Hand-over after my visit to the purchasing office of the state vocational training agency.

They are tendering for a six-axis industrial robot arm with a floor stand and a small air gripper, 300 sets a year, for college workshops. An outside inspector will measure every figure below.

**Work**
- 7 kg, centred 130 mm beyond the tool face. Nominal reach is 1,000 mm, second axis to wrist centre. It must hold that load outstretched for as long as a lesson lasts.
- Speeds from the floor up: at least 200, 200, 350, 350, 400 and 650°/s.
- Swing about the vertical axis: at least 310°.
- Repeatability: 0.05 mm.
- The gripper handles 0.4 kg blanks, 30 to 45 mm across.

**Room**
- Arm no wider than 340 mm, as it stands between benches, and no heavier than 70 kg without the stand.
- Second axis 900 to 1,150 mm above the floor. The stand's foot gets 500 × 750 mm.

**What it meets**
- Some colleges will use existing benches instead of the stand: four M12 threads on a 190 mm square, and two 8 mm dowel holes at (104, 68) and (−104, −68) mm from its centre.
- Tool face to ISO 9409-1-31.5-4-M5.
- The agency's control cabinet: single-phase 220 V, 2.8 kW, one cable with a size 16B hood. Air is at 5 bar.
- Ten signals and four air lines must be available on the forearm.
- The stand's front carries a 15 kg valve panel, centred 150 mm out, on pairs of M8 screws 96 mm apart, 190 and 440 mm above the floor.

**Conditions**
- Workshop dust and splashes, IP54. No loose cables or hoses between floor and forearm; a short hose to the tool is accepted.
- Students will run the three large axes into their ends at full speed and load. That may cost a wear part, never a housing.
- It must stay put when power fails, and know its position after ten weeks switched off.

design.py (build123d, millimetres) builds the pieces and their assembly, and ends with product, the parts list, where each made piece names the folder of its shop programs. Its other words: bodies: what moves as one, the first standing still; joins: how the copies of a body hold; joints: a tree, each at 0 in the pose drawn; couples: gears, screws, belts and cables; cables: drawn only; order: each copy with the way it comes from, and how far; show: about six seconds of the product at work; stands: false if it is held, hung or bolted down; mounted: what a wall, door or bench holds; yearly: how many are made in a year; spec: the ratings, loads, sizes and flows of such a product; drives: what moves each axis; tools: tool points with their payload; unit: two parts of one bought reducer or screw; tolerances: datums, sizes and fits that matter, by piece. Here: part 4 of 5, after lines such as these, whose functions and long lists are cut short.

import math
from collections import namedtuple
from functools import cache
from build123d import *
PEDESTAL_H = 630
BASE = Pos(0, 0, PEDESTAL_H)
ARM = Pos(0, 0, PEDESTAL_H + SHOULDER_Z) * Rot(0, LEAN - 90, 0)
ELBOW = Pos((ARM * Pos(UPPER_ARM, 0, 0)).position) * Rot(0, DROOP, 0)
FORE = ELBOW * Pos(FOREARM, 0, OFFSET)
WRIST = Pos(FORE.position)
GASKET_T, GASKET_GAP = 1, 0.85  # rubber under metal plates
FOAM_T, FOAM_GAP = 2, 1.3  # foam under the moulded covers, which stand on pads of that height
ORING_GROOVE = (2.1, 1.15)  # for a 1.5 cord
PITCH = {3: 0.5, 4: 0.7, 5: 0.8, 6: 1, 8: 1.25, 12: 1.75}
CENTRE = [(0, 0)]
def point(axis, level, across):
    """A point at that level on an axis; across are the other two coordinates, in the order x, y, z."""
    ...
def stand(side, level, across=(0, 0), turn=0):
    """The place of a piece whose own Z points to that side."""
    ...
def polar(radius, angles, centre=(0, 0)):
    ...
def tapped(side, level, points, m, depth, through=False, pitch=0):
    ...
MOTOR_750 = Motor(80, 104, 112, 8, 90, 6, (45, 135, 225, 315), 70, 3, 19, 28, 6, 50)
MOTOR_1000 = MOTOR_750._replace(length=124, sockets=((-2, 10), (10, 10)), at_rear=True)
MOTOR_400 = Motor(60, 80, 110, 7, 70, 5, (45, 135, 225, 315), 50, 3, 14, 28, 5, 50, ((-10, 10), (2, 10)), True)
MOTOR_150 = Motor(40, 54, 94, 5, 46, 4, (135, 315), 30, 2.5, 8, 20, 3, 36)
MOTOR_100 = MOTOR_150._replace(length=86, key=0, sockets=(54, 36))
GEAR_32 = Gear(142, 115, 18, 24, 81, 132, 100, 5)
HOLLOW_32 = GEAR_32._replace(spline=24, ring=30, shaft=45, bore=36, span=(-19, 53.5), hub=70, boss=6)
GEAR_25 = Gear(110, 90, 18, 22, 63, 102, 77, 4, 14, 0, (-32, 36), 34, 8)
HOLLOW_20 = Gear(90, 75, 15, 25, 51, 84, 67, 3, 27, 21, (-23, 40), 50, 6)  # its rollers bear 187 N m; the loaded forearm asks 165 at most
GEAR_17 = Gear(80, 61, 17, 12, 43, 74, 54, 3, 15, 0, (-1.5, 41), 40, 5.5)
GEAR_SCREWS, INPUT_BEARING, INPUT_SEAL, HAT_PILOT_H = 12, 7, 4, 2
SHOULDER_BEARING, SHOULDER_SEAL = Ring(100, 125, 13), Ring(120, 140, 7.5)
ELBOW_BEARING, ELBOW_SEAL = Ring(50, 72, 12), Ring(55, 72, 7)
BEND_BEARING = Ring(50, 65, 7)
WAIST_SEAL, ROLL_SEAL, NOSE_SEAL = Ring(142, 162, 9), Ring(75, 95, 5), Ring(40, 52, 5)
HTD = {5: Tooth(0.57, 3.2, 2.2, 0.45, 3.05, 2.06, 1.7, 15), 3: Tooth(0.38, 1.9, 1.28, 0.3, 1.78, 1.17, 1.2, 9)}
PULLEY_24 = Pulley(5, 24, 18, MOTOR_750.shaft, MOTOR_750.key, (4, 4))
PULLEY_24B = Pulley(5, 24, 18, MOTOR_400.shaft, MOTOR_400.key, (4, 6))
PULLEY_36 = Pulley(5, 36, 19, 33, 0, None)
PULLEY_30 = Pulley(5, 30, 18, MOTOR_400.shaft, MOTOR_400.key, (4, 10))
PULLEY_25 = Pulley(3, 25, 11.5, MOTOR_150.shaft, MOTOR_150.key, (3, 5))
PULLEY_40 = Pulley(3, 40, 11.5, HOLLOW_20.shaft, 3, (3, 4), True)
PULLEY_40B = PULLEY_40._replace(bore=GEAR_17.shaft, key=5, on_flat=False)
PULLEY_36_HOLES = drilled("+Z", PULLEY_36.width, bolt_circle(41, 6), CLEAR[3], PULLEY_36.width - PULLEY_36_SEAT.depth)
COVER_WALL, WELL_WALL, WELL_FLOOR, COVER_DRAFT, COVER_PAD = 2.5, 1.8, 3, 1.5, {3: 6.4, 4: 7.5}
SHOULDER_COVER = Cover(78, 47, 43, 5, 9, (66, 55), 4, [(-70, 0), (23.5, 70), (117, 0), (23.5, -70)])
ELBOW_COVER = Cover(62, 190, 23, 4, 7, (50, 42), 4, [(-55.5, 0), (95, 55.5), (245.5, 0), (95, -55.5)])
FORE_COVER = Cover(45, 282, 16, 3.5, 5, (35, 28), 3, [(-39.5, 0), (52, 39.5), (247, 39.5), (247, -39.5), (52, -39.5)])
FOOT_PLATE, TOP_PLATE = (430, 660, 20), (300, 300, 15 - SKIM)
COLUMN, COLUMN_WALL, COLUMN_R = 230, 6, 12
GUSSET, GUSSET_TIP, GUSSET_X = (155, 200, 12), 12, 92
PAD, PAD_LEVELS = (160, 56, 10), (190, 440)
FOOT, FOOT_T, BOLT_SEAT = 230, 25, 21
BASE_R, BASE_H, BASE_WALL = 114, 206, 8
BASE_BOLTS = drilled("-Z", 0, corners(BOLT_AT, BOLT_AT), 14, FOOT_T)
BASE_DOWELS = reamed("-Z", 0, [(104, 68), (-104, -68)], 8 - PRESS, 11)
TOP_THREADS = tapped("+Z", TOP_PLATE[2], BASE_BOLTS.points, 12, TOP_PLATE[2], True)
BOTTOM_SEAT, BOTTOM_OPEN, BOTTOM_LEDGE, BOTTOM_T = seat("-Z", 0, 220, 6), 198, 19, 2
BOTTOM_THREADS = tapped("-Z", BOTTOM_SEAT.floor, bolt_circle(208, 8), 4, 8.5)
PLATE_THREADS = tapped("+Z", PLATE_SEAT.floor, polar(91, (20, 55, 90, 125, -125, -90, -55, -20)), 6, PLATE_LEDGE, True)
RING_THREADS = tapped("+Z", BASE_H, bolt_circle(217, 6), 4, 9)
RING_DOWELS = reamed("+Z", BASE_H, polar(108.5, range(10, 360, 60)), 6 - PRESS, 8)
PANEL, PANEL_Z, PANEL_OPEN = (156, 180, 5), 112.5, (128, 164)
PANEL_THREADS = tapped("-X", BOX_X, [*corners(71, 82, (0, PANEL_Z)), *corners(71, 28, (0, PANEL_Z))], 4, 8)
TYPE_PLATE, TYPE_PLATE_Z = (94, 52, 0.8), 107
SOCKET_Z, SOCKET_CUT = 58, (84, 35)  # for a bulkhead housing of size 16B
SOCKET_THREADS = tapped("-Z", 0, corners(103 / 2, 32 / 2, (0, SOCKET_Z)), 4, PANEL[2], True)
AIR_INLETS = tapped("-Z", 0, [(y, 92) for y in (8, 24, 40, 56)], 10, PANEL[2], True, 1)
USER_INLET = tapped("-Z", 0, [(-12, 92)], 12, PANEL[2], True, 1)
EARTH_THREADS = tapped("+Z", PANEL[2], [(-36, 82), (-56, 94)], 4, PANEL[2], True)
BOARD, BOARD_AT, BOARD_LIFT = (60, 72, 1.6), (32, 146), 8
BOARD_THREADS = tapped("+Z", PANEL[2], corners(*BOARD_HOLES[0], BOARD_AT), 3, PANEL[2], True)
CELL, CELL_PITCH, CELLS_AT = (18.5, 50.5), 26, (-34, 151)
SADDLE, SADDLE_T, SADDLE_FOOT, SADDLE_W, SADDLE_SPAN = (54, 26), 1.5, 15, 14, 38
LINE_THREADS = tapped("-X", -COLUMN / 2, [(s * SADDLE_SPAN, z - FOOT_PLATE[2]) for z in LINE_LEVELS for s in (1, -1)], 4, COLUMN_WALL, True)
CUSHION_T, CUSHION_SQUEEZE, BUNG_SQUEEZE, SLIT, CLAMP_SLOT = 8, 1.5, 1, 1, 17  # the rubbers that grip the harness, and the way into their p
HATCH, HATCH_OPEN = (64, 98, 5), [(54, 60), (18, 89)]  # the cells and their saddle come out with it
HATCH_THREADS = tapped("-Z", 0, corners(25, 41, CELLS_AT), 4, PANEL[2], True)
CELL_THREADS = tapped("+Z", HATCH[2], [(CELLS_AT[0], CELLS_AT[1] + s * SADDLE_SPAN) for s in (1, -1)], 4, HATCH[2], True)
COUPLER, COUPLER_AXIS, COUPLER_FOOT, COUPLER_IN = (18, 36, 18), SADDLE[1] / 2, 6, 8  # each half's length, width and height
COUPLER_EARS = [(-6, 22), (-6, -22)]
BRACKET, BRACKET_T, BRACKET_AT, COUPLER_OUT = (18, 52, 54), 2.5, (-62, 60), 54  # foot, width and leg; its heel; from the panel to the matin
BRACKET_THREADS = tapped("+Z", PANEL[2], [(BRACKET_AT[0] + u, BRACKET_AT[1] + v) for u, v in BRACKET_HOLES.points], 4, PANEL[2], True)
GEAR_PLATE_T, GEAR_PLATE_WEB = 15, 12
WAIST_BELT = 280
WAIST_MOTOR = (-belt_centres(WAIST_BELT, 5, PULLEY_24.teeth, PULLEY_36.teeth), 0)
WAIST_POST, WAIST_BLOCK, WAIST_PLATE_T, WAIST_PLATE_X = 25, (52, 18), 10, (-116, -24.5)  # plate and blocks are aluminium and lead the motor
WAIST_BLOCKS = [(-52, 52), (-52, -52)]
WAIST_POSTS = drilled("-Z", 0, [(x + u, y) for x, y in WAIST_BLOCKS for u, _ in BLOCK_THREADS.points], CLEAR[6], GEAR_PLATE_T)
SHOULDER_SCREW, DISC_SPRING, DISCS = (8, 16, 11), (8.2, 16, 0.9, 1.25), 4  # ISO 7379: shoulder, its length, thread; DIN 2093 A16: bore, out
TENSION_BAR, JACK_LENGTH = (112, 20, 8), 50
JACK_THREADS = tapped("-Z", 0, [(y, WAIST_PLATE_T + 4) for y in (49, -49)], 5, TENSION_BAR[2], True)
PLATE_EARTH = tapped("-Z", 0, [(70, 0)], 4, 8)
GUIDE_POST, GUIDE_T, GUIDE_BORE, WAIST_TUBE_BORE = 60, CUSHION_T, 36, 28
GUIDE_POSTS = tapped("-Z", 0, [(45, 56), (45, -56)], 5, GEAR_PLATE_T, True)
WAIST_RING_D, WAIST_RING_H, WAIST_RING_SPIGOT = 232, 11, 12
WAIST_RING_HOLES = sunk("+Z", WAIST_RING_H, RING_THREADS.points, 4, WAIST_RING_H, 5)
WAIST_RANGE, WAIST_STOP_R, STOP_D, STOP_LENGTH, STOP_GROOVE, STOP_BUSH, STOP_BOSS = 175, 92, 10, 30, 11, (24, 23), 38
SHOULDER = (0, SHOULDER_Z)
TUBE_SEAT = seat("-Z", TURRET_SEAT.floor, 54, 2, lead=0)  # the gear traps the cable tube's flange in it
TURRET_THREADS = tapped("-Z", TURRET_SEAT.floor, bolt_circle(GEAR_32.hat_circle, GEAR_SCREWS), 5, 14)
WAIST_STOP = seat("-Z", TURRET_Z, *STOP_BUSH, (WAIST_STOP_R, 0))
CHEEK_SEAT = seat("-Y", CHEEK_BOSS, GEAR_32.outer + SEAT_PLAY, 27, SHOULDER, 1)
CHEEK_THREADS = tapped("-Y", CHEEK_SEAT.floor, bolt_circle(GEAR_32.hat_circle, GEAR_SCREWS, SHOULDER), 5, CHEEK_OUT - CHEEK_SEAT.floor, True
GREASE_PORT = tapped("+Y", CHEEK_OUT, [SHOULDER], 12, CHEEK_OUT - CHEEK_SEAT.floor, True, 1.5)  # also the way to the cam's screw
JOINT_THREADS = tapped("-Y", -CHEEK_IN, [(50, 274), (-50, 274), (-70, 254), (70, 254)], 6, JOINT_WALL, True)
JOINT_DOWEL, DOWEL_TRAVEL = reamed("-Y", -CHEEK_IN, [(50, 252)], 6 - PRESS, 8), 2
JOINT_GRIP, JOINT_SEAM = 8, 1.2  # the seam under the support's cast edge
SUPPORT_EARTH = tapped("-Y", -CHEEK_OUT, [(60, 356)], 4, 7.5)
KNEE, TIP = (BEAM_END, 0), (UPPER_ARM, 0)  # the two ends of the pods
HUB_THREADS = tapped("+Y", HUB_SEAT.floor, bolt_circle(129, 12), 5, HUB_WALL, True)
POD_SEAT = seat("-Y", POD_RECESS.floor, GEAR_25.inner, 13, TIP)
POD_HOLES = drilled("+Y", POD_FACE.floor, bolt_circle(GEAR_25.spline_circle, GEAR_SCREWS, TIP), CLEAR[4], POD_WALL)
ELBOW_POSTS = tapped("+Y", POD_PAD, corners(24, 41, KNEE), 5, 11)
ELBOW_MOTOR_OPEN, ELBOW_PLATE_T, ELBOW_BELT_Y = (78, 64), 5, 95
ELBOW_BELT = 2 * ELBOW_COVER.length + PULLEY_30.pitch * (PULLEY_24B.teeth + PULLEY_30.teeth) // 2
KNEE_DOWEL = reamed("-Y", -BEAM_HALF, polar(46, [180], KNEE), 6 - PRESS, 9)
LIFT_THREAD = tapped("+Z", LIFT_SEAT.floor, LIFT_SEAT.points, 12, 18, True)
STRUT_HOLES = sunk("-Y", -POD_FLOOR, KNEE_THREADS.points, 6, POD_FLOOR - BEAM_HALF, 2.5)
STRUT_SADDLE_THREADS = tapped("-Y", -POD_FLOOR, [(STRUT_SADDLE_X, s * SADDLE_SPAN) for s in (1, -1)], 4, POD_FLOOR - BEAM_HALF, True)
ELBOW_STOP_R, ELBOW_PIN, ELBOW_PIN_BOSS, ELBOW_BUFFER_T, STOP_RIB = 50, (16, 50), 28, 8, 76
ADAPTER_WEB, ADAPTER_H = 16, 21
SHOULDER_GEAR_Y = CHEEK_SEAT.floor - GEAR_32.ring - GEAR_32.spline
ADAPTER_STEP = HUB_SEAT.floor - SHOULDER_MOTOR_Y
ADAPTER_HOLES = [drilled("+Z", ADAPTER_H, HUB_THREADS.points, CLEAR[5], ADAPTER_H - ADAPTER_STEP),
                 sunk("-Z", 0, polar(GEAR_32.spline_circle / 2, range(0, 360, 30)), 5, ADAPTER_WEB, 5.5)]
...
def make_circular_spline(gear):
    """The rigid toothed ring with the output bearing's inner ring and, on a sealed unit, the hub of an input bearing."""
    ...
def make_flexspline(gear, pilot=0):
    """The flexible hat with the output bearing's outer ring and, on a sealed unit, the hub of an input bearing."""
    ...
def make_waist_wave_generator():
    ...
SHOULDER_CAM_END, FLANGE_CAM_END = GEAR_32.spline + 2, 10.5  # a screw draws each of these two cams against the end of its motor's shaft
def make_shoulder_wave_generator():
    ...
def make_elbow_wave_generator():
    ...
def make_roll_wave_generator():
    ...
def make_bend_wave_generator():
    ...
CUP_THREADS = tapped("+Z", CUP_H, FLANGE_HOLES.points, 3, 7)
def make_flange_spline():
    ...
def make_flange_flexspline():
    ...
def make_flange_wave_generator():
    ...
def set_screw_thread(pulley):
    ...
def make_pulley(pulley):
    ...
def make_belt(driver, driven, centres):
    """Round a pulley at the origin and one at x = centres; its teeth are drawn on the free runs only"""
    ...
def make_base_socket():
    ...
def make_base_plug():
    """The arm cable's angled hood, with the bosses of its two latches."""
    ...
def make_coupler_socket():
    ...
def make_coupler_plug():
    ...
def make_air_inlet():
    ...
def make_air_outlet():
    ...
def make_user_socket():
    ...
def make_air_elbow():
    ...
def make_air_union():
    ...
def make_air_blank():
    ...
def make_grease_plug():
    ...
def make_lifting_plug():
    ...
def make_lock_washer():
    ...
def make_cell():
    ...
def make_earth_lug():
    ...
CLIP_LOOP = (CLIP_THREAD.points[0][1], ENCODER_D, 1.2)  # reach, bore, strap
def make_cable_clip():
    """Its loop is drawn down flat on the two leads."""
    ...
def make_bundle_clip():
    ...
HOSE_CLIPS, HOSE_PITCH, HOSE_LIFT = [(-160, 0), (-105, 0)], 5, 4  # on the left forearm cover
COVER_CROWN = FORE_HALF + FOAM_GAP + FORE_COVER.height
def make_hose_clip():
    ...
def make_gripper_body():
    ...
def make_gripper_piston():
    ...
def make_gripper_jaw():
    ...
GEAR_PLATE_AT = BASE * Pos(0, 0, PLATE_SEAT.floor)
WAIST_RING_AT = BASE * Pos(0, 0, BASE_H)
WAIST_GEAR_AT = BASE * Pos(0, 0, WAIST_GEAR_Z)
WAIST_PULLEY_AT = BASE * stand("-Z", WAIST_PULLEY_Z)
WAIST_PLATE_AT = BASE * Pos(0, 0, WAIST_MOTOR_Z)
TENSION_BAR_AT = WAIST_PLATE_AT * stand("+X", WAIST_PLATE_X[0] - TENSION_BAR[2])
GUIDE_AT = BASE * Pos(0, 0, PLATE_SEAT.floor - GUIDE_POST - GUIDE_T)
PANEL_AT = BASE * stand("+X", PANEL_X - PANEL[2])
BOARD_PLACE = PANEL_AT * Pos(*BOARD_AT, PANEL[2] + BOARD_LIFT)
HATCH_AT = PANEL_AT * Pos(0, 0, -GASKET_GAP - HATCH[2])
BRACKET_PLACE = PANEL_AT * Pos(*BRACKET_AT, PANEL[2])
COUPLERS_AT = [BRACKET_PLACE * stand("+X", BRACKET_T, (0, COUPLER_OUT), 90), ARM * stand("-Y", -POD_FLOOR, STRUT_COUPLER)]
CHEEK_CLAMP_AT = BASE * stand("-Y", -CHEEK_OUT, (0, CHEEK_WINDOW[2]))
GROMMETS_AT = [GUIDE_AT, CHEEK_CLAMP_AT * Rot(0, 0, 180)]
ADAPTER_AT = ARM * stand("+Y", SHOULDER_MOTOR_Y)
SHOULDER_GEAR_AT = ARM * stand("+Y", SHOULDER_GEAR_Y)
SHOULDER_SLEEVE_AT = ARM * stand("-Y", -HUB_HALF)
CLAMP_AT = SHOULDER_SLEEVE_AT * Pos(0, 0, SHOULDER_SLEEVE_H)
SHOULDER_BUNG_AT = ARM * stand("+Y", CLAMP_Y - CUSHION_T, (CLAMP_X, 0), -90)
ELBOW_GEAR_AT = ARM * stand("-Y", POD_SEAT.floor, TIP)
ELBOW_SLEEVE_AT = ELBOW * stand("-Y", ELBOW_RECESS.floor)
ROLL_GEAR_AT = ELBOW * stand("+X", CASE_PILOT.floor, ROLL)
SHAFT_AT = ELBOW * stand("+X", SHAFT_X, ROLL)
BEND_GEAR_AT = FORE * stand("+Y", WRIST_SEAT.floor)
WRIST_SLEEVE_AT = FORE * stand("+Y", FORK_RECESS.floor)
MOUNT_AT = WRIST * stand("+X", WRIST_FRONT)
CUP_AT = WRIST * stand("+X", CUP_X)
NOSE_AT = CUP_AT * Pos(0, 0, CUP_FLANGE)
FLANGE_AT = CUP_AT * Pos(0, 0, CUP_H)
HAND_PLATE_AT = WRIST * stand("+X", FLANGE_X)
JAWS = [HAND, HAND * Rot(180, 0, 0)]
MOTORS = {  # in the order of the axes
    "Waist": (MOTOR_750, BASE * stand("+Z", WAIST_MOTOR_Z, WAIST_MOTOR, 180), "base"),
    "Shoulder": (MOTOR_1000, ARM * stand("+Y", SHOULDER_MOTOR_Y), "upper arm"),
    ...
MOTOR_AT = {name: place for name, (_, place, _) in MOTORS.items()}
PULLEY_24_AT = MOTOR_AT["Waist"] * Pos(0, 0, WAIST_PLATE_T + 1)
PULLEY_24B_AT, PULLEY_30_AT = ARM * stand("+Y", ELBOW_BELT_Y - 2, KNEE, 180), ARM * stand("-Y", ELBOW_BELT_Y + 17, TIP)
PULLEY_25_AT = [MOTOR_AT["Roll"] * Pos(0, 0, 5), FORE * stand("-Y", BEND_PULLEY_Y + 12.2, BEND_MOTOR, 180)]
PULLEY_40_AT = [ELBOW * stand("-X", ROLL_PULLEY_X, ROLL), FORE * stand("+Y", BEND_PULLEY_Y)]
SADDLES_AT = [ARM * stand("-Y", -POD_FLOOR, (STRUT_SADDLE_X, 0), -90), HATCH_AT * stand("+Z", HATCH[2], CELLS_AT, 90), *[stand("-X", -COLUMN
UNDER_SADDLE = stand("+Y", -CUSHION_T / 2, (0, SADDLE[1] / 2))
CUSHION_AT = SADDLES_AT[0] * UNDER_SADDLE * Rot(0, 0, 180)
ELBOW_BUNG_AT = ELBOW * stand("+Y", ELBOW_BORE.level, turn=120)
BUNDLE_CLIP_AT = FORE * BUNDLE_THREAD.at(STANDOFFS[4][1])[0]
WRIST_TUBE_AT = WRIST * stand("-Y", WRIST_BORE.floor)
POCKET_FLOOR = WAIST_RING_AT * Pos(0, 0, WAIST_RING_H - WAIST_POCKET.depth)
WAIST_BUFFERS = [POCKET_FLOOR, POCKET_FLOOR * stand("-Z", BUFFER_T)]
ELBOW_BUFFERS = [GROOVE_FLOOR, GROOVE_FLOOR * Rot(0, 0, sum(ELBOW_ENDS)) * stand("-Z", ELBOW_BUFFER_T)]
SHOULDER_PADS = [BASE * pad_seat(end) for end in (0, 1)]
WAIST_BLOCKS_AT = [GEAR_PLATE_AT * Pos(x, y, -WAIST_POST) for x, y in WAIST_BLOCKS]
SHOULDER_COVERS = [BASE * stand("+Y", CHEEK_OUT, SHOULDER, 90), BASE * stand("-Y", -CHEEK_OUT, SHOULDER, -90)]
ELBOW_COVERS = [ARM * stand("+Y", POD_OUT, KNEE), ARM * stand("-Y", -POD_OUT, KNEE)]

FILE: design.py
FORE_COVERS = [FORE * stand("+Y", FORE_HALF, (-FORE_COVER.length, 0)), FORE * stand("-Y", -FORE_HALF, (-FORE_COVER.length, 0))]
ON_GASKET, SQUEEZED = Pos(0, 0, GASKET_GAP), Pos(0, 0, GASKET_GAP - GASKET_T)
ON_FOAM, SQUEEZED_FOAM = Pos(0, 0, FOAM_GAP), Pos(0, 0, FOAM_GAP - FOAM_T)
LID_AT, CAP_AT = ELBOW * stand("+X", ELBOW_REAR - GASKET_GAP - LID[2]), WRIST * stand("-X", WRIST_REAR)
OUTLETS_AT = [FORE * place for place in AIR_OUTLETS.at()]
OUTER_ELBOWS = [place * Pos(0, 0, OUTLET_HEAD) * Rot(0, 0, turn) for place, turn in zip(OUTLETS_AT[2:], (50, 75))]
EARTH_POINTS = [*(PANEL_AT * place for place in EARTH_THREADS.at()), GEAR_PLATE_AT * PLATE_EARTH.at()[0] * Rot(0, 0, 90), BASE * SUPPORT_EARTH.at()[0] * Rot(0, 0, 180)]
HAND_UNIONS = [HAND * place for place in HAND_PORTS.at()]


def on(frame, holes, lift=0):
    return [frame * place for place in holes.at(lift)]


def on_covers(cover, places):
    return [place * Pos(*p, FOAM_GAP + WELL_FLOOR) for place in places for p in cover.screws]


def on_motor(name):
    motor = MOTORS[name][0]
    return [MOTOR_AT[name] * stand("-Z", -motor.flange, p) for p in polar(motor.circle / 2, motor.angles)]


def in_pulley(pulley, places):
    return [place * stand("+X", key_top(pulley.bore, 0 if pulley.on_flat else pulley.key) + pulley.set_screw[1], set_screw_thread(pulley).points[0]) for place in places]


CAP, BUTTON, SET, DOWEL = "ISO4762", "ISO7380", "ISO4026", "ISO2338"
PIN, SHOULDERED, LONG_SET = "hardened dowel pin ISO 8734", "shoulder screw ISO 7379", "long set screw DIN 913"
# Screws take medium thread locker, which also seals through holes. Those of the covers have a nylon patch instead, and the earth screws go in dry on their lock washers.
FASTENERS = {  # name: standard, diameter, length, body or bodies, places
    "Column saddle screw": (CAP, 4, 8, "base", on(Pos(0, 0, FOOT_PLATE[2]), LINE_THREADS, SADDLE_T)),
    "Base bolt": (CAP, 12, 40, "base", on(Pos(0, 0, PEDESTAL_H - TOP_PLATE[2]), TOP_THREADS, BOLT_SEAT + WASHERS[12][2])),
    "Base dowel": (DOWEL, 8, 20, "base", on(BASE, BASE_DOWELS, -BASE_DOWELS.depth + 1)),
    "Bottom screw": (BUTTON, 4, 10, "base", on(BASE, BOTTOM_THREADS, GASKET_GAP + BOTTOM_T)),
    "Panel screw": (BUTTON, 4, 12, "base", on(BASE, PANEL_THREADS, GASKET_GAP + PANEL[2])),
    "Socket screw": (CAP, 4, 8, "base", on(PANEL_AT, SOCKET_THREADS, 4)),
    "Earth screw": (CAP, 4, 6, ["base"] * 3 + ["turret"], [place * Pos(0, 0, 1.3) for place in EARTH_POINTS]),
    "Board screw": (CAP, 3, 6, "base", on(PANEL_AT, BOARD_THREADS, BOARD_LIFT + BOARD[2])),
    "Cell screw": (CAP, 4, 6, "base", on(HATCH_AT, CELL_THREADS, SADDLE_T)),
    "Hatch screw": (BUTTON, 4, 10, "base", on(PANEL_AT, HATCH_THREADS, GASKET_GAP + HATCH[2])),
    "Bracket screw": (CAP, 4, 6, "base", on(PANEL_AT, BRACKET_THREADS, BRACKET_T)),
    "Coupler screw": (CAP, 3, 10, ["base"] * 2 + ["upper arm"] * 2, [place * Pos(*p, COUPLER_FOOT) for place in COUPLERS_AT for p in COUPLER_EARS]),
    "Gear plate screw": (CAP, 6, 25, "base", on(BASE, PLATE_THREADS, GEAR_PLATE_T)),
    "Waist ring screw": (CAP, 4, 12, "base", on(BASE, RING_THREADS, WAIST_RING_H - WAIST_RING_HOLES.sink)),
    "Waist ring dowel": (DOWEL, 6, 16, "base", on(BASE, RING_DOWELS, -RING_DOWELS.depth)),
    "Waist spline screw": (CAP, 5, 20, "base", on(WAIST_GEAR_AT, spline_threads(HOLLOW_32), GEAR_PLATE_WEB)),
    "Waist motor screw": (CAP, 6, 18, "base", on_motor("Waist")),
    "Waist block screw": (CAP, 6, 25, "base", on(GEAR_PLATE_AT, WAIST_POSTS._replace(side="+Z"), GEAR_PLATE_T)),
    "Waist plate screw": (SHOULDERED, *SHOULDER_SCREW[:2], "base", on(GEAR_PLATE_AT, WAIST_POSTS, WAIST_POST)),
    "Tension bar screw": (BUTTON, 5, 16, "base", on(TENSION_BAR_AT, BAR_HOLES)),
    "Jack screw": (LONG_SET, 5, JACK_LENGTH, "base", [WAIST_PLATE_AT * stand("-X", WAIST_BLOCKS[0][0] - WAIST_BLOCK[0] / 2 - JACK_LENGTH, p) for p in JACK_THREADS.points]),
    "Harness plate screw": (CAP, 5, 16, "base", on(GEAR_PLATE_AT, GUIDE_POSTS, GUIDE_POST + GUIDE_T)),
    "Waist pulley screw": (CAP, 3, 25, "waist input", on(WAIST_PULLEY_AT, PULLEY_36_HOLES)),
    "Waist set screw": (SET, *PULLEY_24.set_screw, "waist rotor", in_pulley(PULLEY_24, [PULLEY_24_AT])),
    "Waist hat screw": (CAP, 5, 40, "turret", on(BASE, TURRET_THREADS, HOLLOW_32.ring)),
    "Waist stop pin": (PIN, STOP_D, STOP_LENGTH, "turret", on(BASE, WAIST_STOP, -WAIST_STOP.depth)),
    "Shoulder hat screw": (CAP, 5, 35, "turret", on(BASE, CHEEK_THREADS, GEAR_32.ring)),
    "Shoulder support screw": (CAP, 6, 20, "turret", on(BASE, JOINT_THREADS, JOINT_GRIP)),
    "Shoulder support dowel": (DOWEL, 6, 16, "turret", on(BASE, JOINT_DOWEL, -JOINT_DOWEL.depth)),
    "Cheek clamp screw": (CAP, 4, 16, "turret", on(CHEEK_CLAMP_AT, CHEEK_CLAMP_HOLES)),
    "Shoulder cover screw": (CAP, 4, 10, "turret", on_covers(SHOULDER_COVER, SHOULDER_COVERS)),
    "Adapter screw": (CAP, 5, 20, "upper arm", on(ARM, HUB_THREADS, ADAPTER_H - ADAPTER_STEP)),
    "Shoulder spline screw": (CAP, 5, 20, "upper arm", on(ADAPTER_AT, ADAPTER_HOLES[1], -ADAPTER_HOLES[1].sink)),
    "Shoulder motor screw": (CAP, 6, 16, "upper arm", on_motor("Shoulder")),
    "Shoulder cam screw": (CAP, 6, 20, "shoulder rotor", [SHOULDER_GEAR_AT * Pos(0, 0, SHOULDER_CAM_END)]),
    "Shoulder sleeve screw": (CAP, 4, 12, "upper arm", on(SHOULDER_SLEEVE_AT, SHOULDER_SLEEVE_HOLES, -SHOULDER_SLEEVE_HOLES.sink)),
    "Shoulder clamp screw": (CAP, 3, 12, "upper arm", on(CLAMP_AT, CLAMP_HOLES)),
    "Elbow spline screw": (CAP, 4, 16, "upper arm", on(ARM, POD_HOLES)),
    "Elbow support screw": (CAP, 6, 20, "upper arm", on(ARM, STRUT_HOLES, -STRUT_HOLES.sink)),
    "Elbow support dowel": (DOWEL, 6, 16, "upper arm", on(ARM, KNEE_DOWEL, -KNEE_DOWEL.depth)),
    "Elbow motor screw": (CAP, 5, 12, "upper arm", on_motor("Elbow")),
    "Elbow plate screw": (CAP, 5, 12, "upper arm", on(ARM, ELBOW_POSTS, ELBOW_PLATE_T)),
    "Elbow saddle screw": (CAP, 4, 10, "upper arm", on(ARM, STRUT_SADDLE_THREADS, SADDLE_T)),
    "Elbow cover screw": (CAP, 4, 10, "upper arm", on_covers(ELBOW_COVER, ELBOW_COVERS)),
    "Elbow motor set screw": (SET, *PULLEY_24B.set_screw, "elbow rotor", in_pulley(PULLEY_24B, [PULLEY_24B_AT])),
    "Elbow gear set screw": (SET, *PULLEY_30.set_screw, "elbow input", in_pulley(PULLEY_30, [PULLEY_30_AT])),
    "Elbow hat screw": (CAP, 4, 30, "elbow", on(ELBOW, ELBOW_THREADS, GEAR_25.ring)),
    "Elbow sleeve screw": (CAP, 4, 10, "elbow", on(ELBOW_SLEEVE_AT, ELBOW_SLEEVE_HOLES, -ELBOW_SLEEVE_HOLES.sink)),
    "Elbow stop pin": (PIN, *ELBOW_PIN, "elbow", on(ELBOW, ELBOW_STOP, -ELBOW_STOP.depth)),
    "Lid screw": (BUTTON, 3, 8, "elbow", on(ELBOW, LID_THREADS, GASKET_GAP + LID[2])),
    "Gear housing screw": (CAP, 5, 20, "elbow", on(ELBOW, FRONT_THREADS, CASE_FLANGE)),
    "Gear housing dowel": (DOWEL, 5, 14, "elbow", on(ELBOW, FRONT_DOWELS, -FRONT_DOWELS.depth)),
    "Roll spline screw": (CAP, 3, 10, "elbow", on(ELBOW, CASE_GEAR_HOLES, -CASE_GEAR_HOLES.sink)),
    "Roll motor screw": (CAP, 4, 10, "elbow", on_motor("Roll")),
    "Roll plate screw": (CAP, 4, 30, "elbow", on(ELBOW, ROLL_POSTS, ROLL_POST + ROLL_PLATE_T + WASHERS[4][2])),
    "Motor pulley set screw": (SET, *PULLEY_25.set_screw, ["roll rotor", "bend rotor"], in_pulley(PULLEY_25, PULLEY_25_AT)),
    "Gear pulley set screw": (SET, *PULLEY_40.set_screw, ["roll input", "bend input"], in_pulley(PULLEY_40, PULLEY_40_AT[:1]) + in_pulley(PULLEY_40B, PULLEY_40_AT[1:])),
    "Roll hat screw": (CAP, 3, 30, "forearm", on(SHAFT_AT, SHAFT_THREADS, HOLLOW_20.ring)),
    "Neck screw": (CAP, 5, 20, "forearm", on(FORE, NECK_THREADS, SHAFT_WALL)),
    "Bend hat screw": (CAP, 3, 18, "forearm", on(FORE, FORK_THREADS, GEAR_17.ring)),
    "Wrist sleeve screw": (CAP, 3, 10, "forearm", on(WRIST_SLEEVE_AT, WRIST_SLEEVE_HOLES)),
    "Bend motor screw": (CAP, 4, 10, "forearm", on_motor("Bend")),
    "Bend plate screw": (CAP, 4, 10, "forearm", on(FORE, BEND_POSTS, BEND_PLATE_T)),
    "Clip screw": (CAP, 4, 8, "forearm", on(FORE, CLIP_THREAD, CLIP_LOOP[2]) + [BUNDLE_CLIP_AT * Pos(0, 0, BUNDLE_CLIP[4])]),
    "Forearm cover screw": (CAP, 3, 10, "forearm", on_covers(FORE_COVER, FORE_COVERS)),
    "Bend spline screw": (CAP, 3, 10, "wrist", on(WRIST, WRIST_HOLES, -WRIST_HOLES.sink)),
    "Flange motor screw": (CAP, 4, 10, "wrist", on_motor("Flange")),
    "Nose screw": (CAP, 3, 35, "wrist", on(NOSE_AT, NOSE_HOLES, -NOSE_HOLES.sink)),
    "Wrist cap screw": (BUTTON, 3, 8, "wrist", on(WRIST, CAP_THREADS, GASKET_GAP + WRIST_CAP[2])),
    "Flange cam screw": (CAP, 3, 8, "flange rotor", [CUP_AT * Pos(0, 0, FLANGE_CAM_END)]),
    "Tool flange screw": (BUTTON, 3, 8, "flange", on(CUP_AT, CUP_THREADS, FLANGE_COLLAR)),
    "Tool dowel": (DOWEL, 5, 10, "flange", on(FLANGE_AT, FLANGE_DOWEL, -FLANGE_DOWEL.depth)),
    "Gripper adapter screw": (CAP, 5, 12, "flange", on(HAND_PLATE_AT, HAND_HOLES, -HAND_HOLES.sink)),

    "Gripper screw": (CAP, 3, 12, "flange", on(HAND_PLATE_AT, HAND_THREADS, HAND_FOOT)),
    "Finger screw": (CAP, 4, 16, ["upper jaw"] * 2 + ["lower jaw"] * 2, [p for jaw in JAWS for p in on(jaw, FINGER_HOLES, -FINGER_HOLES.sink)]),
}


def fitted(name):
    standard, d, length, _, places = FASTENERS[name]
    piece = make_dowel(d, length) if standard in (DOWEL, PIN) else make_shoulder_screw() if standard == SHOULDERED else make_screw(SET if standard == LONG_SET else standard, d, length)
    return [place * piece for place in places]


def several(piece, places):
    return [place * piece for place in places]


def plug_places(kind):
    return [place * socket_place(motor, kind) for motor, place, _ in MOTORS.values()]


if __name__ == "__main__":
    assembly = Compound(children=[
        Pos() * make_foot_plate(),  # Foot plate-1
        Pos(0, 0, FOOT_PLATE[2]) * make_column(),  # Column-1
        Pos(0, 0, PEDESTAL_H - TOP_PLATE[2]) * make_top_plate(),  # Top plate-1
        *several(make_gusset(), [Rot(0, 0, turn) * stand("+X", x - GUSSET[2] / 2, (COLUMN / 2, FOOT_PLATE[2])) for turn in (0, 180) for x in (GUSSET_X, -GUSSET_X)]),  # Gusset
        *several(make_pad(), [stand("+X", COLUMN / 2, (0, z)) for z in PAD_LEVELS]),  # Pad
        BASE * make_base(),  # Base-1
        *several(make_washer(12), on(BASE, BASE_BOLTS._replace(side="+Z"), BOLT_SEAT)),  # Base washer
        BASE * Rot(0, 0, -math.degrees(TYPE_PLATE[0] / 2 / BASE_R)) * stand("+Y", -BASE_R - TYPE_PLATE[2], (0, TYPE_PLATE_Z + TYPE_PLATE[1])) * make_type_plate(),  # Type plate-1
        BASE * stand("-Z", BOTTOM_SEAT.floor) * SQUEEZED * make_bottom_gasket(),  # Bottom gasket-1
        BASE * stand("-Z", BOTTOM_SEAT.floor) * ON_GASKET * make_bottom_plate(),  # Bottom plate-1
        PANEL_AT * make_connector_panel(),  # Connector panel-1
        PANEL_AT * Pos(0, 0, PANEL[2]) * make_panel_gasket(),  # Panel gasket-1
        PANEL_AT * stand("-Z", 0, (0, SOCKET_Z)) * make_base_socket(),  # Base socket-1
        PANEL_AT * stand("-Z", 0, (0, SOCKET_Z)) * make_base_plug(),  # Base plug-1
        *several(make_air_inlet(), on(PANEL_AT, AIR_INLETS)),  # Air inlet
        *several(make_user_socket(), on(PANEL_AT, USER_INLET) + on(FORE, USER_OUTLET)),  # User socket
        *several(make_earth_lug(), EARTH_POINTS),  # Earth lug
        *several(make_lock_washer(), [place * Pos(0, 0, 0.8) for place in EARTH_POINTS]),  # Lock washer
        *several(make_standoff(3), on(PANEL_AT, BOARD_THREADS)),  # Board standoff
        BOARD_PLACE * make_battery_board(),  # Battery board-1
        HATCH_AT * make_battery_hatch(),  # Battery hatch-1
        HATCH_AT * Pos(0, 0, HATCH[2]) * make_hatch_gasket(),  # Hatch gasket-1
        *several(make_cell(), [SADDLES_AT[1] * stand("+Y", 0, (s * CELL_PITCH / 2, SADDLE[1] / 2)) for s in (1, -1)]),  # Backup cell
        *several(make_saddle(), SADDLES_AT),  # Saddle
        CUSHION_AT * make_elbow_cushion(),  # Elbow cushion-1
        SADDLES_AT[1] * UNDER_SADDLE * make_cell_holder(),  # Cell holder-1
        BRACKET_PLACE * make_coupler_bracket(),  # Coupler bracket-1
        *several(make_coupler_socket(), COUPLERS_AT),  # Coupler socket
        *several(make_coupler_plug(), COUPLERS_AT),  # Coupler plug
        GEAR_PLATE_AT * make_gear_plate(),  # Gear plate-1
        WAIST_RING_AT * make_waist_ring(),  # Waist ring-1
        *several(make_waist_buffer(), WAIST_BUFFERS),  # Waist buffer
        POCKET_FLOOR * make_stop_dog(),  # Stop dog-1
        WAIST_RING_AT * Pos(0, 0, WAIST_RING_H - WAIST_SEAL.width) * make_lip_seal(WAIST_SEAL),  # Waist seal-1
        WAIST_GEAR_AT * make_circular_spline(HOLLOW_32),  # Waist circular spline-1
        WAIST_GEAR_AT * make_flexspline(HOLLOW_32),  # Waist flexspline-1
        WAIST_GEAR_AT * make_waist_wave_generator(),  # Waist wave generator-1
        WAIST_PULLEY_AT * make_pulley(PULLEY_36),  # Pulley 36-1
        PULLEY_24_AT * make_pulley(PULLEY_24),  # Pulley 24-1
        PULLEY_24_AT * Pos(0, 0, 2.5) * Rot(0, 0, 180) * make_belt(PULLEY_24, PULLEY_36, -WAIST_MOTOR[0]),  # Waist belt-1
        *several(make_waist_standoff(), WAIST_BLOCKS_AT),  # Waist standoff
        WAIST_PLATE_AT * make_waist_motor_plate(),  # Waist motor plate-1
        *several(make_washer(8), on(GEAR_PLATE_AT, WAIST_POSTS, WAIST_POST + WAIST_PLATE_T)),  # Waist plate washer
        *several(make_plate_spring(), on(GEAR_PLATE_AT, WAIST_POSTS, WAIST_POST + WAIST_PLATE_T + WASHERS[8][2])),  # Waist plate spring
        TENSION_BAR_AT * make_tension_bar(),  # Tension bar-1
        *several(make_jack_nut(), on(TENSION_BAR_AT, JACK_THREADS)),  # Jack nut
        MOTOR_AT["Waist"] * make_motor(MOTOR_750),  # Waist motor-1
        MOTOR_AT["Waist"] * make_rotor(MOTOR_750),  # Waist rotor-1
        *several(make_standoff(5), on(GEAR_PLATE_AT, GUIDE_POSTS)),  # Harness standoff
        GUIDE_AT * make_harness_plate(),  # Harness plate-1
        *several(make_grommet(), GROMMETS_AT),  # Grommet
        BASE * make_turret(),  # Turret-1
        on(BASE, WAIST_STOP)[0] * make_stop_bush(),  # Stop bush-1
        BASE * Pos(0, 0, TUBE_SEAT.floor) * make_waist_cable_tube(),  # Waist cable tube-1
        on(BASE, GREASE_PORT)[0] * make_grease_plug(),  # Grease plug-1
        *several(make_shoulder_pad(), SHOULDER_PADS),  # Shoulder pad
        BASE * make_shoulder_support(),  # Shoulder support-1
        CHEEK_CLAMP_AT * make_cheek_clamp(),  # Cheek clamp-1
        *several(make_shoulder_gasket(), [place * SQUEEZED_FOAM for place in SHOULDER_COVERS]),  # Shoulder gasket
        *several(make_shoulder_cover(), [place * ON_FOAM for place in SHOULDER_COVERS]),  # Shoulder cover
        SHOULDER_GEAR_AT * Rot(0, 0, 180 / GEAR_SCREWS) * make_circular_spline(GEAR_32),  # Shoulder circular spline-1
        BASE * stand("+Y", SHOULDER_GEAR_Y, SHOULDER) * make_flexspline(GEAR_32),  # Shoulder flexspline-1
        MOTOR_AT["Shoulder"] * Pos(0, 0, ADAPTER_WEB) * make_shoulder_wave_generator(),  # Shoulder wave generator-1
        SHOULDER_GEAR_AT * Pos(0, 0, ORING_GROOVE[1] / 2) * make_oring("spline"),  # Spline O ring-1
        ARM * stand("-Y", CHEEK_SEAT.floor - ORING_GROOVE[1] / 2) * make_oring("hat"),  # Hat O ring-1
        ARM * make_upper_arm(),  # Upper arm-1
        on(ARM, LIFT_THREAD)[0] * make_lifting_plug(),  # Lifting plug-1
        ADAPTER_AT * make_shoulder_adapter(),  # Shoulder adapter-1
        ADAPTER_AT * Pos(0, 0, ORING_GROOVE[1] / 2) * make_oring("pilot"),  # Pilot O ring-1
        MOTOR_AT["Shoulder"] * make_motor(MOTOR_1000),  # Shoulder motor-1
        MOTOR_AT["Shoulder"] * make_rotor(MOTOR_1000),  # Shoulder rotor-1
        SHOULDER_SLEEVE_AT * make_shoulder_sleeve(),  # Shoulder sleeve-1
        CLAMP_AT * make_shoulder_clamp(),  # Shoulder clamp-1
        SHOULDER_BUNG_AT * make_shoulder_bung(),  # Shoulder bung-1
        SHOULDER_SLEEVE_AT * Pos(0, 0, SHOULDER_BEARING_AT) * make_inner_ring(SHOULDER_BEARING),  # Shoulder inner ring-1
        SHOULDER_SLEEVE_AT * Pos(0, 0, SHOULDER_BEARING_AT) * make_outer_ring(SHOULDER_BEARING),  # Shoulder outer ring-1
        SHOULDER_SLEEVE_AT * stand("-Z", SHOULDER_SEAL_AT) * make_lip_seal(SHOULDER_SEAL),  # Shoulder seal-1
        ELBOW_GEAR_AT * make_circular_spline(GEAR_25),  # Elbow circular spline-1
        ELBOW * stand("-Y", POD_SEAT.floor) * make_flexspline(GEAR_25),  # Elbow flexspline-1
        ELBOW_GEAR_AT * make_elbow_wave_generator(),  # Elbow wave generator-1
        MOTOR_AT["Elbow"] * make_elbow_motor_plate(),  # Elbow motor plate-1
        MOTOR_AT["Elbow"] * make_motor(MOTOR_400),  # Elbow motor-1
        MOTOR_AT["Elbow"] * make_rotor(MOTOR_400),  # Elbow rotor-1
        PULLEY_24B_AT * make_pulley(PULLEY_24B),  # Pulley 24B-1
        PULLEY_30_AT * make_pulley(PULLEY_30),  # Pulley 30-1
        ARM * stand("+Y", ELBOW_BELT_Y, KNEE) * make_belt(PULLEY_24B, PULLEY_30, ELBOW_COVER.length),  # Elbow belt-1
        ARM * make_elbow_support(),  # Elbow support-1
        *several(make_elbow_buffer(), ELBOW_BUFFERS),  # Elbow buffer
        *several(make_elbow_gasket(), [place * SQUEEZED_FOAM for place in ELBOW_COVERS]),  # Elbow gasket
        *several(make_elbow_cover(), [place * ON_FOAM for place in ELBOW_COVERS]),  # Elbow cover
        ELBOW * make_elbow_housing(),  # Elbow housing-1
        ELBOW_BUNG_AT * make_elbow_bung(),  # Elbow bung-1
        ELBOW_SLEEVE_AT * make_elbow_sleeve(),  # Elbow sleeve-1
        ELBOW_SLEEVE_AT * Pos(0, 0, ELBOW_BEARING_AT) * make_inner_ring(ELBOW_BEARING),  # Elbow inner ring-1
        ELBOW_SLEEVE_AT * Pos(0, 0, ELBOW_BEARING_AT) * make_outer_ring(ELBOW_BEARING),  # Elbow outer ring-1
        ELBOW_SLEEVE_AT * stand("-Z", ELBOW_BEARING_AT) * make_lip_seal(ELBOW_SEAL),  # Elbow seal-1
        LID_AT * Pos(0, 0, LID[2]) * make_lid_gasket(),  # Lid gasket-1
        LID_AT * make_elbow_lid(),  # Elbow lid-1
        ELBOW * make_gear_housing(),  # Gear housing-1
        ROLL_GEAR_AT * make_circular_spline(HOLLOW_20),  # Roll circular spline-1
        ROLL_GEAR_AT * make_flexspline(HOLLOW_20, SHAFT_ROOM),  # Roll flexspline-1
        ROLL_GEAR_AT * make_roll_wave_generator(),  # Roll wave generator-1
        *several(make_roll_standoff(), on(ELBOW, ROLL_POSTS)),  # Roll standoff
        MOTOR_AT["Roll"] * make_roll_motor_plate(),  # Roll motor plate-1
        *several(make_washer(4), on(ELBOW, ROLL_POSTS, ROLL_POST + ROLL_PLATE_T)),  # Roll plate washer
        MOTOR_AT["Roll"] * make_motor(MOTOR_150),  # Roll motor-1
        MOTOR_AT["Roll"] * make_rotor(MOTOR_150),  # Roll rotor-1
        *several(make_pulley(PULLEY_25), PULLEY_25_AT),  # Pulley 25
        PULLEY_40_AT[0] * make_pulley(PULLEY_40),  # Pulley 40-1
        PULLEY_40_AT[1] * make_pulley(PULLEY_40B),  # Pulley 40B-1
        PULLEY_25_AT[0] * Pos(0, 0, 2) * Rot(0, 0, ROLL_BELT_ANGLE - 180) * make_belt(PULLEY_25, PULLEY_40, ROLL_CENTRES),  # Roll belt-1
        SHAFT_AT * make_forearm_shaft(),  # Forearm shaft-1
        ELBOW * stand("+X", CASE_SEAT.floor, ROLL) * make_lip_seal(ROLL_SEAL),  # Roll seal-1
        SHAFT_AT * Pos(0, 0, SHAFT_H - SHAFT_WALL) * make_roll_cable_tube(),  # Roll cable tube-1
        FORE * make_forearm(),  # Forearm-1
        on(FORE, BUNDLE_THREAD)[0] * make_standoff(4),  # Clip standoff-1
        BUNDLE_CLIP_AT * make_bundle_clip(),  # Bundle clip-1
        *several(make_forearm_gasket(), [place * SQUEEZED_FOAM for place in FORE_COVERS]),  # Forearm gasket
        *several(make_forearm_cover(), [place * ON_FOAM for place in FORE_COVERS]),  # Forearm cover
        *several(make_air_outlet(), OUTLETS_AT),  # Air outlet
        *several(make_air_elbow(), OUTER_ELBOWS),  # Air elbow
        *several(make_air_blank(), on(FORE, AIR_OUTLETS, OUTLET_HEAD)[:2]),  # Air blank
        *several(make_hose_clip(), [FORE * stand("+Y", COVER_CROWN, p) for p in HOSE_CLIPS]),  # Hose clip
        on(FORE, CLIP_THREAD)[0] * make_cable_clip(),  # Cable clip-1
        WRIST * stand("+Y", WRIST_SEAT.floor) * make_circular_spline(GEAR_17),  # Bend circular spline-1
        BEND_GEAR_AT * make_flexspline(GEAR_17),  # Bend flexspline-1
        BEND_GEAR_AT * make_bend_wave_generator(),  # Bend wave generator-1
        MOTOR_AT["Bend"] * make_bend_motor_plate(),  # Bend motor plate-1
        MOTOR_AT["Bend"] * make_motor(MOTOR_150),  # Bend motor-1
        MOTOR_AT["Bend"] * make_rotor(MOTOR_150),  # Bend rotor-1
        FORE * stand("+Y", BEND_PULLEY_Y + 1.6, BEND_MOTOR) * make_belt(PULLEY_25, PULLEY_40, -BEND_MOTOR[0]),  # Bend belt-1
        WRIST_SLEEVE_AT * make_wrist_sleeve(),  # Wrist sleeve-1
        WRIST_SLEEVE_AT * Pos(0, 0, BEND_BEARING_AT) * make_inner_ring(BEND_BEARING),  # Bend inner ring-1
        WRIST_SLEEVE_AT * Pos(0, 0, BEND_BEARING_AT) * make_outer_ring(BEND_BEARING),  # Bend outer ring-1
        WRIST * make_wrist_body(),  # Wrist body-1
        WRIST_TUBE_AT * make_wrist_cable_tube(),  # Wrist cable tube-1
        WRIST_TUBE_AT * Pos(0, 0, WRIST_TUBE_H - CUSHION_T) * make_wrist_bung(),  # Wrist bung-1
        CAP_AT * SQUEEZED * make_cap_gasket(),  # Cap gasket-1
        CAP_AT * ON_GASKET * make_wrist_cap(),  # Wrist cap-1
        MOUNT_AT * make_wrist_adapter(),  # Wrist adapter-1
        MOTOR_AT["Flange"] * make_motor(MOTOR_100),  # Flange motor-1
        MOTOR_AT["Flange"] * make_rotor(MOTOR_100),  # Flange rotor-1
        CUP_AT * make_flange_spline(),  # Flange circular spline-1
        CUP_AT * make_flange_flexspline(),  # Flange flexspline-1
        CUP_AT * Rot(0, 0, 180) * make_flange_wave_generator(),  # Flange wave generator-1
        CUP_AT * Pos(0, 0, ORING_GROOVE[1] / 2) * make_oring("cup"),  # Cup O ring-1
        *several(make_oring("small"), [MOTOR_AT["Flange"] * Pos(0, 0, ORING_GROOVE[1] / 2), FLANGE_AT * Pos(0, 0, -ORING_GROOVE[1] / 2)]),  # Small O ring
        NOSE_AT * make_nose(),  # Nose-1
        NOSE_AT * Pos(0, 0, NOSE_SEAL_AT) * make_lip_seal(NOSE_SEAL),  # Nose seal-1
        FLANGE_AT * make_tool_flange(),  # Tool flange-1
        *several(make_plug("power"), plug_places("power")),  # Power plug
        *several(make_plug("encoder"), plug_places("encoder")),  # Encoder plug
        HAND_PLATE_AT * make_gripper_adapter(),  # Gripper adapter-1
        HAND * make_gripper_body(),  # Gripper body-1
        *several(make_air_union(), HAND_UNIONS),  # Air union
        HAND * make_gripper_piston(),  # Gripper piston-1
        *several(make_gripper_jaw(), JAWS),  # Gripper jaw
        *several(make_finger(), JAWS),  # Finger
        *several(make_finger_pad(), [jaw * stand("+Y", -JAW_T / 2, (FINGER_PAD_X, FINGER[5][1])) for jaw in JAWS]),  # Finger pad
        *fitted("Column saddle screw"),  # Column saddle screw
        *fitted("Base bolt"),  # Base bolt
        *fitted("Base dowel"),  # Base dowel
        *fitted("Bottom screw"),  # Bottom screw
        *fitted("Panel screw"),  # Panel screw
        *fitted("Socket screw"),  # Socket screw
        *fitted("Earth screw"),  # Earth screw
        *fitted("Board screw"),  # Board screw
        *fitted("Cell screw"),  # Cell screw
        *fitted("Hatch screw"),  # Hatch screw
        *fitted("Bracket screw"),  # Bracket screw
        *fitted("Coupler screw"),  # Coupler screw
        *fitted("Gear plate screw"),  # Gear plate screw
        *fitted("Waist ring screw"),  # Waist ring screw
        *fitted("Waist ring dowel"),  # Waist ring dowel
        *fitted("Waist spline screw"),  # Waist spline screw
        *fitted("Waist motor screw"),  # Waist motor screw
        *fitted("Waist block screw"),  # Waist block screw
        *fitted("Waist plate screw"),  # Waist plate screw
        *fitted("Tension bar screw"),  # Tension bar screw
        *fitted("Jack screw"),  # Jack screw
        *fitted("Harness plate screw"),  # Harness plate screw
        *fitted("Waist pulley screw"),  # Waist pulley screw
        *fitted("Waist set screw"),  # Waist set screw
        *fitted("Waist hat screw"),  # Waist hat screw
        *fitted("Waist stop pin"),  # Waist stop pin
        *fitted("Shoulder hat screw"),  # Shoulder hat screw
        *fitted("Shoulder support screw"),  # Shoulder support screw
        *fitted("Shoulder support dowel"),  # Shoulder support dowel
        *fitted("Cheek clamp screw"),  # Cheek clamp screw
        *fitted("Shoulder cover screw"),  # Shoulder cover screw
        *fitted("Adapter screw"),  # Adapter screw
        *fitted("Shoulder spline screw"),  # Shoulder spline screw
        *fitted("Shoulder motor screw"),  # Shoulder motor screw
        *fitted("Shoulder cam screw"),  # Shoulder cam screw
        *fitted("Shoulder sleeve screw"),  # Shoulder sleeve screw
        *fitted("Shoulder clamp screw"),  # Shoulder clamp screw
        *fitted("Elbow spline screw"),  # Elbow spline screw
        *fitted("Elbow support screw"),  # Elbow support screw
        *fitted("Elbow support dowel"),  # Elbow support dowel
        *fitted("Elbow motor screw"),  # Elbow motor screw
        *fitted("Elbow plate screw"),  # Elbow plate screw
        *fitted("Elbow saddle screw"),  # Elbow saddle screw
        *fitted("Elbow cover screw"),  # Elbow cover screw
        *fitted("Elbow motor set screw"),  # Elbow motor set screw
        *fitted("Elbow gear set screw"),  # Elbow gear set screw
        *fitted("Elbow hat screw"),  # Elbow hat screw
        *fitted("Elbow sleeve screw"),  # Elbow sleeve screw
        *fitted("Elbow stop pin"),  # Elbow stop pin
        *fitted("Lid screw"),  # Lid screw
        *fitted("Gear housing screw"),  # Gear housing screw
        *fitted("Gear housing dowel"),  # Gear housing dowel
        *fitted("Roll spline screw"),  # Roll spline screw
        *fitted("Roll motor screw"),  # Roll motor screw
        *fitted("Roll plate screw"),  # Roll plate screw
        *fitted("Motor pulley set screw"),  # Motor pulley set screw
        *fitted("Gear pulley set screw"),  # Gear pulley set screw
        *fitted("Roll hat screw"),  # Roll hat screw
        *fitted("Neck screw"),  # Neck screw
        *fitted("Bend hat screw"),  # Bend hat screw
        *fitted("Wrist sleeve screw"),  # Wrist sleeve screw
        *fitted("Bend motor screw"),  # Bend motor screw
        *fitted("Bend plate screw"),  # Bend plate screw
        *fitted("Clip screw"),  # Clip screw
        *fitted("Forearm cover screw"),  # Forearm cover screw
        *fitted("Bend spline screw"),  # Bend spline screw
        *fitted("Flange motor screw"),  # Flange motor screw
        *fitted("Nose screw"),  # Nose screw
        *fitted("Wrist cap screw"),  # Wrist cap screw
        *fitted("Flange cam screw"),  # Flange cam screw
        *fitted("Tool flange screw"),  # Tool flange screw
        *fitted("Tool dowel"),  # Tool dowel
        *fitted("Gripper adapter screw"),  # Gripper adapter screw
        *fitted("Gripper screw"),  # Gripper screw
        *fitted("Finger screw"),  # Finger screw
    ])


# ================================================================ product
def made(material, finish, *names):
    return {name: {"folder": name.lower().replace(" ", "_"), "material": material, "finish": finish} for name in names}


def bought(what, finish, material, **grams):
    """The parts of one bought unit, each with its mass."""
    return {name.replace("_", " "): {"bought": what, "finish": finish, "material": material, "grams": mass} for name, mass in grams.items()}


def female(holes):
    return [{"male": False, "d": holes.d, "pitch": holes.pitch, "from": point(holes.side[1], holes.level, p), "to": point(holes.side[1], holes.floor, p)} for p in holes.points]


def male(d, pitch, length):
    return [{"male": True, "d": d, "pitch": pitch, "from": [0, 0, 0], "to": [0, 0, -length]}]


def servo(name, watts, case, rotor):
    what = f"short robot-type AC servo motor 220 V {watts} W, 7000 rpm, with shaft seal, 24 V holding brake and 23-bit absolute encoder, {name.lower()} axis"
    return {**bought(what, "black paint", "aluminium", **{f"{name} motor": case}), **bought(what, "steel", "steel", **{f"{name} rotor": rotor})}


def reducer(name, what, spline, hat, wave):
    return bought(f"strain wave reducer with crossed roller output bearing, {what}", "blackened steel" if name == "Flange" else "steel", "steel",
                  **{f"{name} circular spline": spline, f"{name} flexspline": hat, f"{name} wave generator": wave})


def bearing(name, number, ring, grams):
    return bought(f"deep groove ball bearing {number}-2RS, {ring.bore} x {ring.outer} x {ring.width}", "steel", "steel", **{f"{name} inner ring": 0.45 * grams, f"{name} outer ring": 0.55 * grams})


def seal(name, ring, grams):
    return bought(f"radial shaft lip seal {ring.bore} x {ring.outer} x {ring.width}", "black rubber", "rubber NBR", **{f"{name} seal": grams})


def belt(name, length, pitch, grams):
    return bought(f"timing belt HTD {length}-{pitch}M-{HTD[pitch].width}", "black rubber", "rubber CR", **{f"{name} belt": grams})


def timing_pulley(name, pulley, grams):
    bore = f"bore {pulley.bore} with keyway {pulley.key} and set screw thread" if pulley.key else "spigot recess and six screw holes"
    return {name: {"bought": f"timing pulley HTD {pulley.teeth}-{pulley.pitch}M-{HTD[pulley.pitch].width}, anodised, {bore}", "finish": "aluminium", "material": "aluminium", "grams": grams,
                   **({"threads": female(set_screw_thread(pulley))} if pulley.set_screw else {})}}

def fastener(standard, d, length):
    if standard == PIN:
        return {"bought": f"{PIN} {d} x {length}", "finish": "steel", "material": "steel", "grams": round(0.00785 * math.pi / 4 * d**2 * length)}
    if standard == SHOULDERED:
        return {"bought": f"{SHOULDERED} {d} x {length}, M6", "finish": "blackened steel", "material": "steel", "grams": 14, "threads": male(6, PITCH[6], SHOULDER_SCREW[2])}
    if standard == LONG_SET:
        return {"bought": f"{LONG_SET} M{d} x {length}", "finish": "blackened steel", "material": "steel", "grams": 6, "threads": male(d, PITCH[d], length)}
    return {"bought": f"{standard} {'' if standard == DOWEL else 'M'}{d}x{length}"}


def standoff(name, m, grams):
    _, length, stud, thread = STANDOFFS[m]
    return {name: {"bought": f"hexagon standoff M{m} x {length}, male and female", "finish": "zinc steel", "material": "steel", "grams": grams,
                   "threads": male(m, PITCH[m], stud) + female(tapped("+Z", length, CENTRE, m, thread))}}


WHITE = "white paint"
PIECES = {
    **made("mild steel S235", WHITE, "Foot plate", "Column", "Top plate", "Gusset", "Pad", "Connector panel", "Battery hatch"),
    **made("aluminium A356", WHITE, "Base", "Turret", "Shoulder support", "Upper arm", "Elbow support", "Elbow housing", "Forearm", "Wrist body"),  # the foundry brings them to T6 before machining
    **made("aluminium 6061-T6", WHITE, "Gear housing"),
    **made("aluminium 5052-H32", WHITE, "Elbow lid", "Wrist cap"),
    **made("ABS", "white plastic", "Shoulder cover", "Elbow cover", "Forearm cover"),
    **made("aluminium 6061-T6", "#c8201e anodised aluminium", "Waist ring"),
    **made("aluminium 6061-T6", "black anodised aluminium", "Nose"),
    **made("aluminium 6061-T6", "aluminium", "Gear plate", "Shoulder adapter", "Wrist adapter", "Gripper adapter", "Finger",
           "Waist standoff", "Waist motor plate", "Roll standoff", "Roll motor plate", "Harness plate", "Tension bar", "Cheek clamp", "Shoulder clamp"),
    **made("steel C45", "blackened steel", "Shoulder sleeve", "Elbow sleeve", "Wrist sleeve", "Forearm shaft", "Tool flange", "Stop dog", "Stop bush"),
    **made("acetal (POM)", "white plastic", "Waist cable tube", "Roll cable tube", "Wrist cable tube"),
    **made("mild steel S235", "zinc steel", "Elbow motor plate", "Bend motor plate"),
    **made("steel DC01", "zinc steel", "Bottom plate", "Saddle", "Coupler bracket"),
    **made("stainless steel 304", "stainless steel", "Type plate"),
    **made("rubber NBR", "light grey rubber", "Bottom gasket", "Panel gasket", "Hatch gasket", "Lid gasket", "Cap gasket", "Cell holder",
           "Elbow cushion", "Grommet", "Shoulder bung", "Elbow bung", "Wrist bung"),
    **made("aluminium 1050-H14", "aluminium", "Waist buffer", "Elbow buffer"),
    **made("foam", "light grey rubber", "Shoulder gasket", "Elbow gasket", "Forearm gasket"),  # EPDM with closed cells
    **made("rubber NBR", "white rubber", "Finger pad", "Shoulder pad"),
    **made("FR4", "green", "Battery board"),
    **servo("Waist", 750, 2100, 700), **servo("Shoulder", 1000, 2400, 800), **servo("Elbow", 400, 1200, 400),
    **servo("Roll", 150, 560, 140), **servo("Bend", 150, 560, 140), **servo("Flange", 100, 480, 120),
    **reducer("Waist", "size 32, 80:1, hollow, sealed", 2000, 1700, 700), **reducer("Shoulder", "size 32, 120:1", 1400, 1250, 450),
    **reducer("Elbow", "size 25, 80:1, input shaft, sealed", 900, 780, 330), **reducer("Roll", "size 20, 50:1, hollow, sealed", 650, 530, 200),
    **reducer("Bend", "size 17, 50:1, hat-side input shaft, sealed", 380, 280, 140), **reducer("Flange", "flat cup size 17, 50:1", 220, 150, 65),
    **bearing("Shoulder", 61820, SHOULDER_BEARING, 310), **bearing("Elbow", 61910, ELBOW_BEARING, 140),
    **bearing("Bend", 61810, BEND_BEARING, 52),
    **seal("Waist", WAIST_SEAL, 55), **seal("Shoulder", SHOULDER_SEAL, 42), **seal("Elbow", ELBOW_SEAL, 16), **seal("Roll", ROLL_SEAL, 20), **seal("Nose", NOSE_SEAL, 6),
    **belt("Waist", WAIST_BELT, 5, 16), **belt("Elbow", ELBOW_BELT, 5, 30), **belt("Roll", ROLL_BELT, 3, 4), **belt("Bend", BEND_BELT, 3, 8),
    **timing_pulley("Pulley 24", PULLEY_24, 32), **timing_pulley("Pulley 24B", PULLEY_24B, 39), **timing_pulley("Pulley 36", PULLEY_36, 66),
    **timing_pulley("Pulley 30", PULLEY_30, 68), **timing_pulley("Pulley 25", PULLEY_25, 11), **timing_pulley("Pulley 40", PULLEY_40, 15), **timing_pulley("Pulley 40B", PULLEY_40B, 27),
    **standoff("Board standoff", 3, 1), **standoff("Clip standoff", 4, 10), **standoff("Harness standoff", 5, 25),
    **{f"{name.title()} O ring": {"bought": f"ORING {bore}x{cord}"} for name, (bore, cord) in ORINGS.items()},
    **bought("heavy-duty modular connector size 16B, 24 poles 16 A 500 V, 42 signal poles and earth: bulkhead housing and latched angled hood", "black paint", "aluminium", Base_socket=260, Base_plug=420),
    **bought("keyed, latching modular in-line connector 36 x 18, with 16 A 500 V, screened signal and 4 mm air contacts", "black plastic", "PA6", Coupler_socket=22, Coupler_plug=24),
    **bought("keyed 6-pole motor and brake plug, 16 A 250 V", "black plastic", "PA6", Power_plug=4),
    **bought("keyed 7-pole encoder plug, one pole for the screen", "black plastic", "PA6", Encoder_plug=3),
    **bought("M12 panel socket, 12 poles, with cap", "black plastic", "PA6", User_socket=12),
    **bought("bulkhead push-in union M10x1 for 4 mm air tube", "nickel", "brass", Air_inlet=12),
    **bought("bulkhead union M10x1, push-in for 4 mm air tube to M5 female", "nickel", "brass", Air_outlet=8),
    **bought("swivel push-in elbow M5 for 4 mm air tube", "dark grey plastic", "brass", Air_elbow=4),
    **bought("straight push-in union M5 for 4 mm air tube", "nickel", "brass", Air_union=3),
    **bought("blanking plug M5", "blackened steel", "steel", Air_blank=2),
    **bought("screw plug DIN 908 M12x1.5 with sealing ring", "zinc steel", "steel", Grease_plug=13),
    **bought("serrated lock washer DIN 6798 A4.3", "zinc steel", "steel", Lock_washer=0.2),
    **bought("lithium cell ER18505 3.6 V with leads and plug, not rechargeable", "blue plastic", "steel", Backup_cell=30),
    **bought("ring terminal M4 for 1.5 mm2", "tin", "copper", Earth_lug=1),
    **bought("nylon screw plug M12", "white plastic", "PA6", Lifting_plug=2),
    **bought("self-adhesive clip for two 4 mm tubes", "white plastic", "PA6", Hose_clip=1),
    **bought("nylon P-clip 6.5 mm", "white plastic", "PA6", Cable_clip=1),
    **bought("rubber-lined P-clip DIN 3016, 15 x 12", "zinc steel", "steel", Bundle_clip=8),
    **bought(f"{DISCS} disc springs DIN 2093 A16 in series, free height {DISCS * DISC_SPRING[3]:g}", "blackened steel", "spring steel", Waist_plate_spring=4),
    **bought("pneumatic angular gripper, rack and pinion, 40 mm cylinder, 2 to 7 bar", "aluminium", "aluminium", Gripper_body=250, Gripper_piston=65, Gripper_jaw=70),
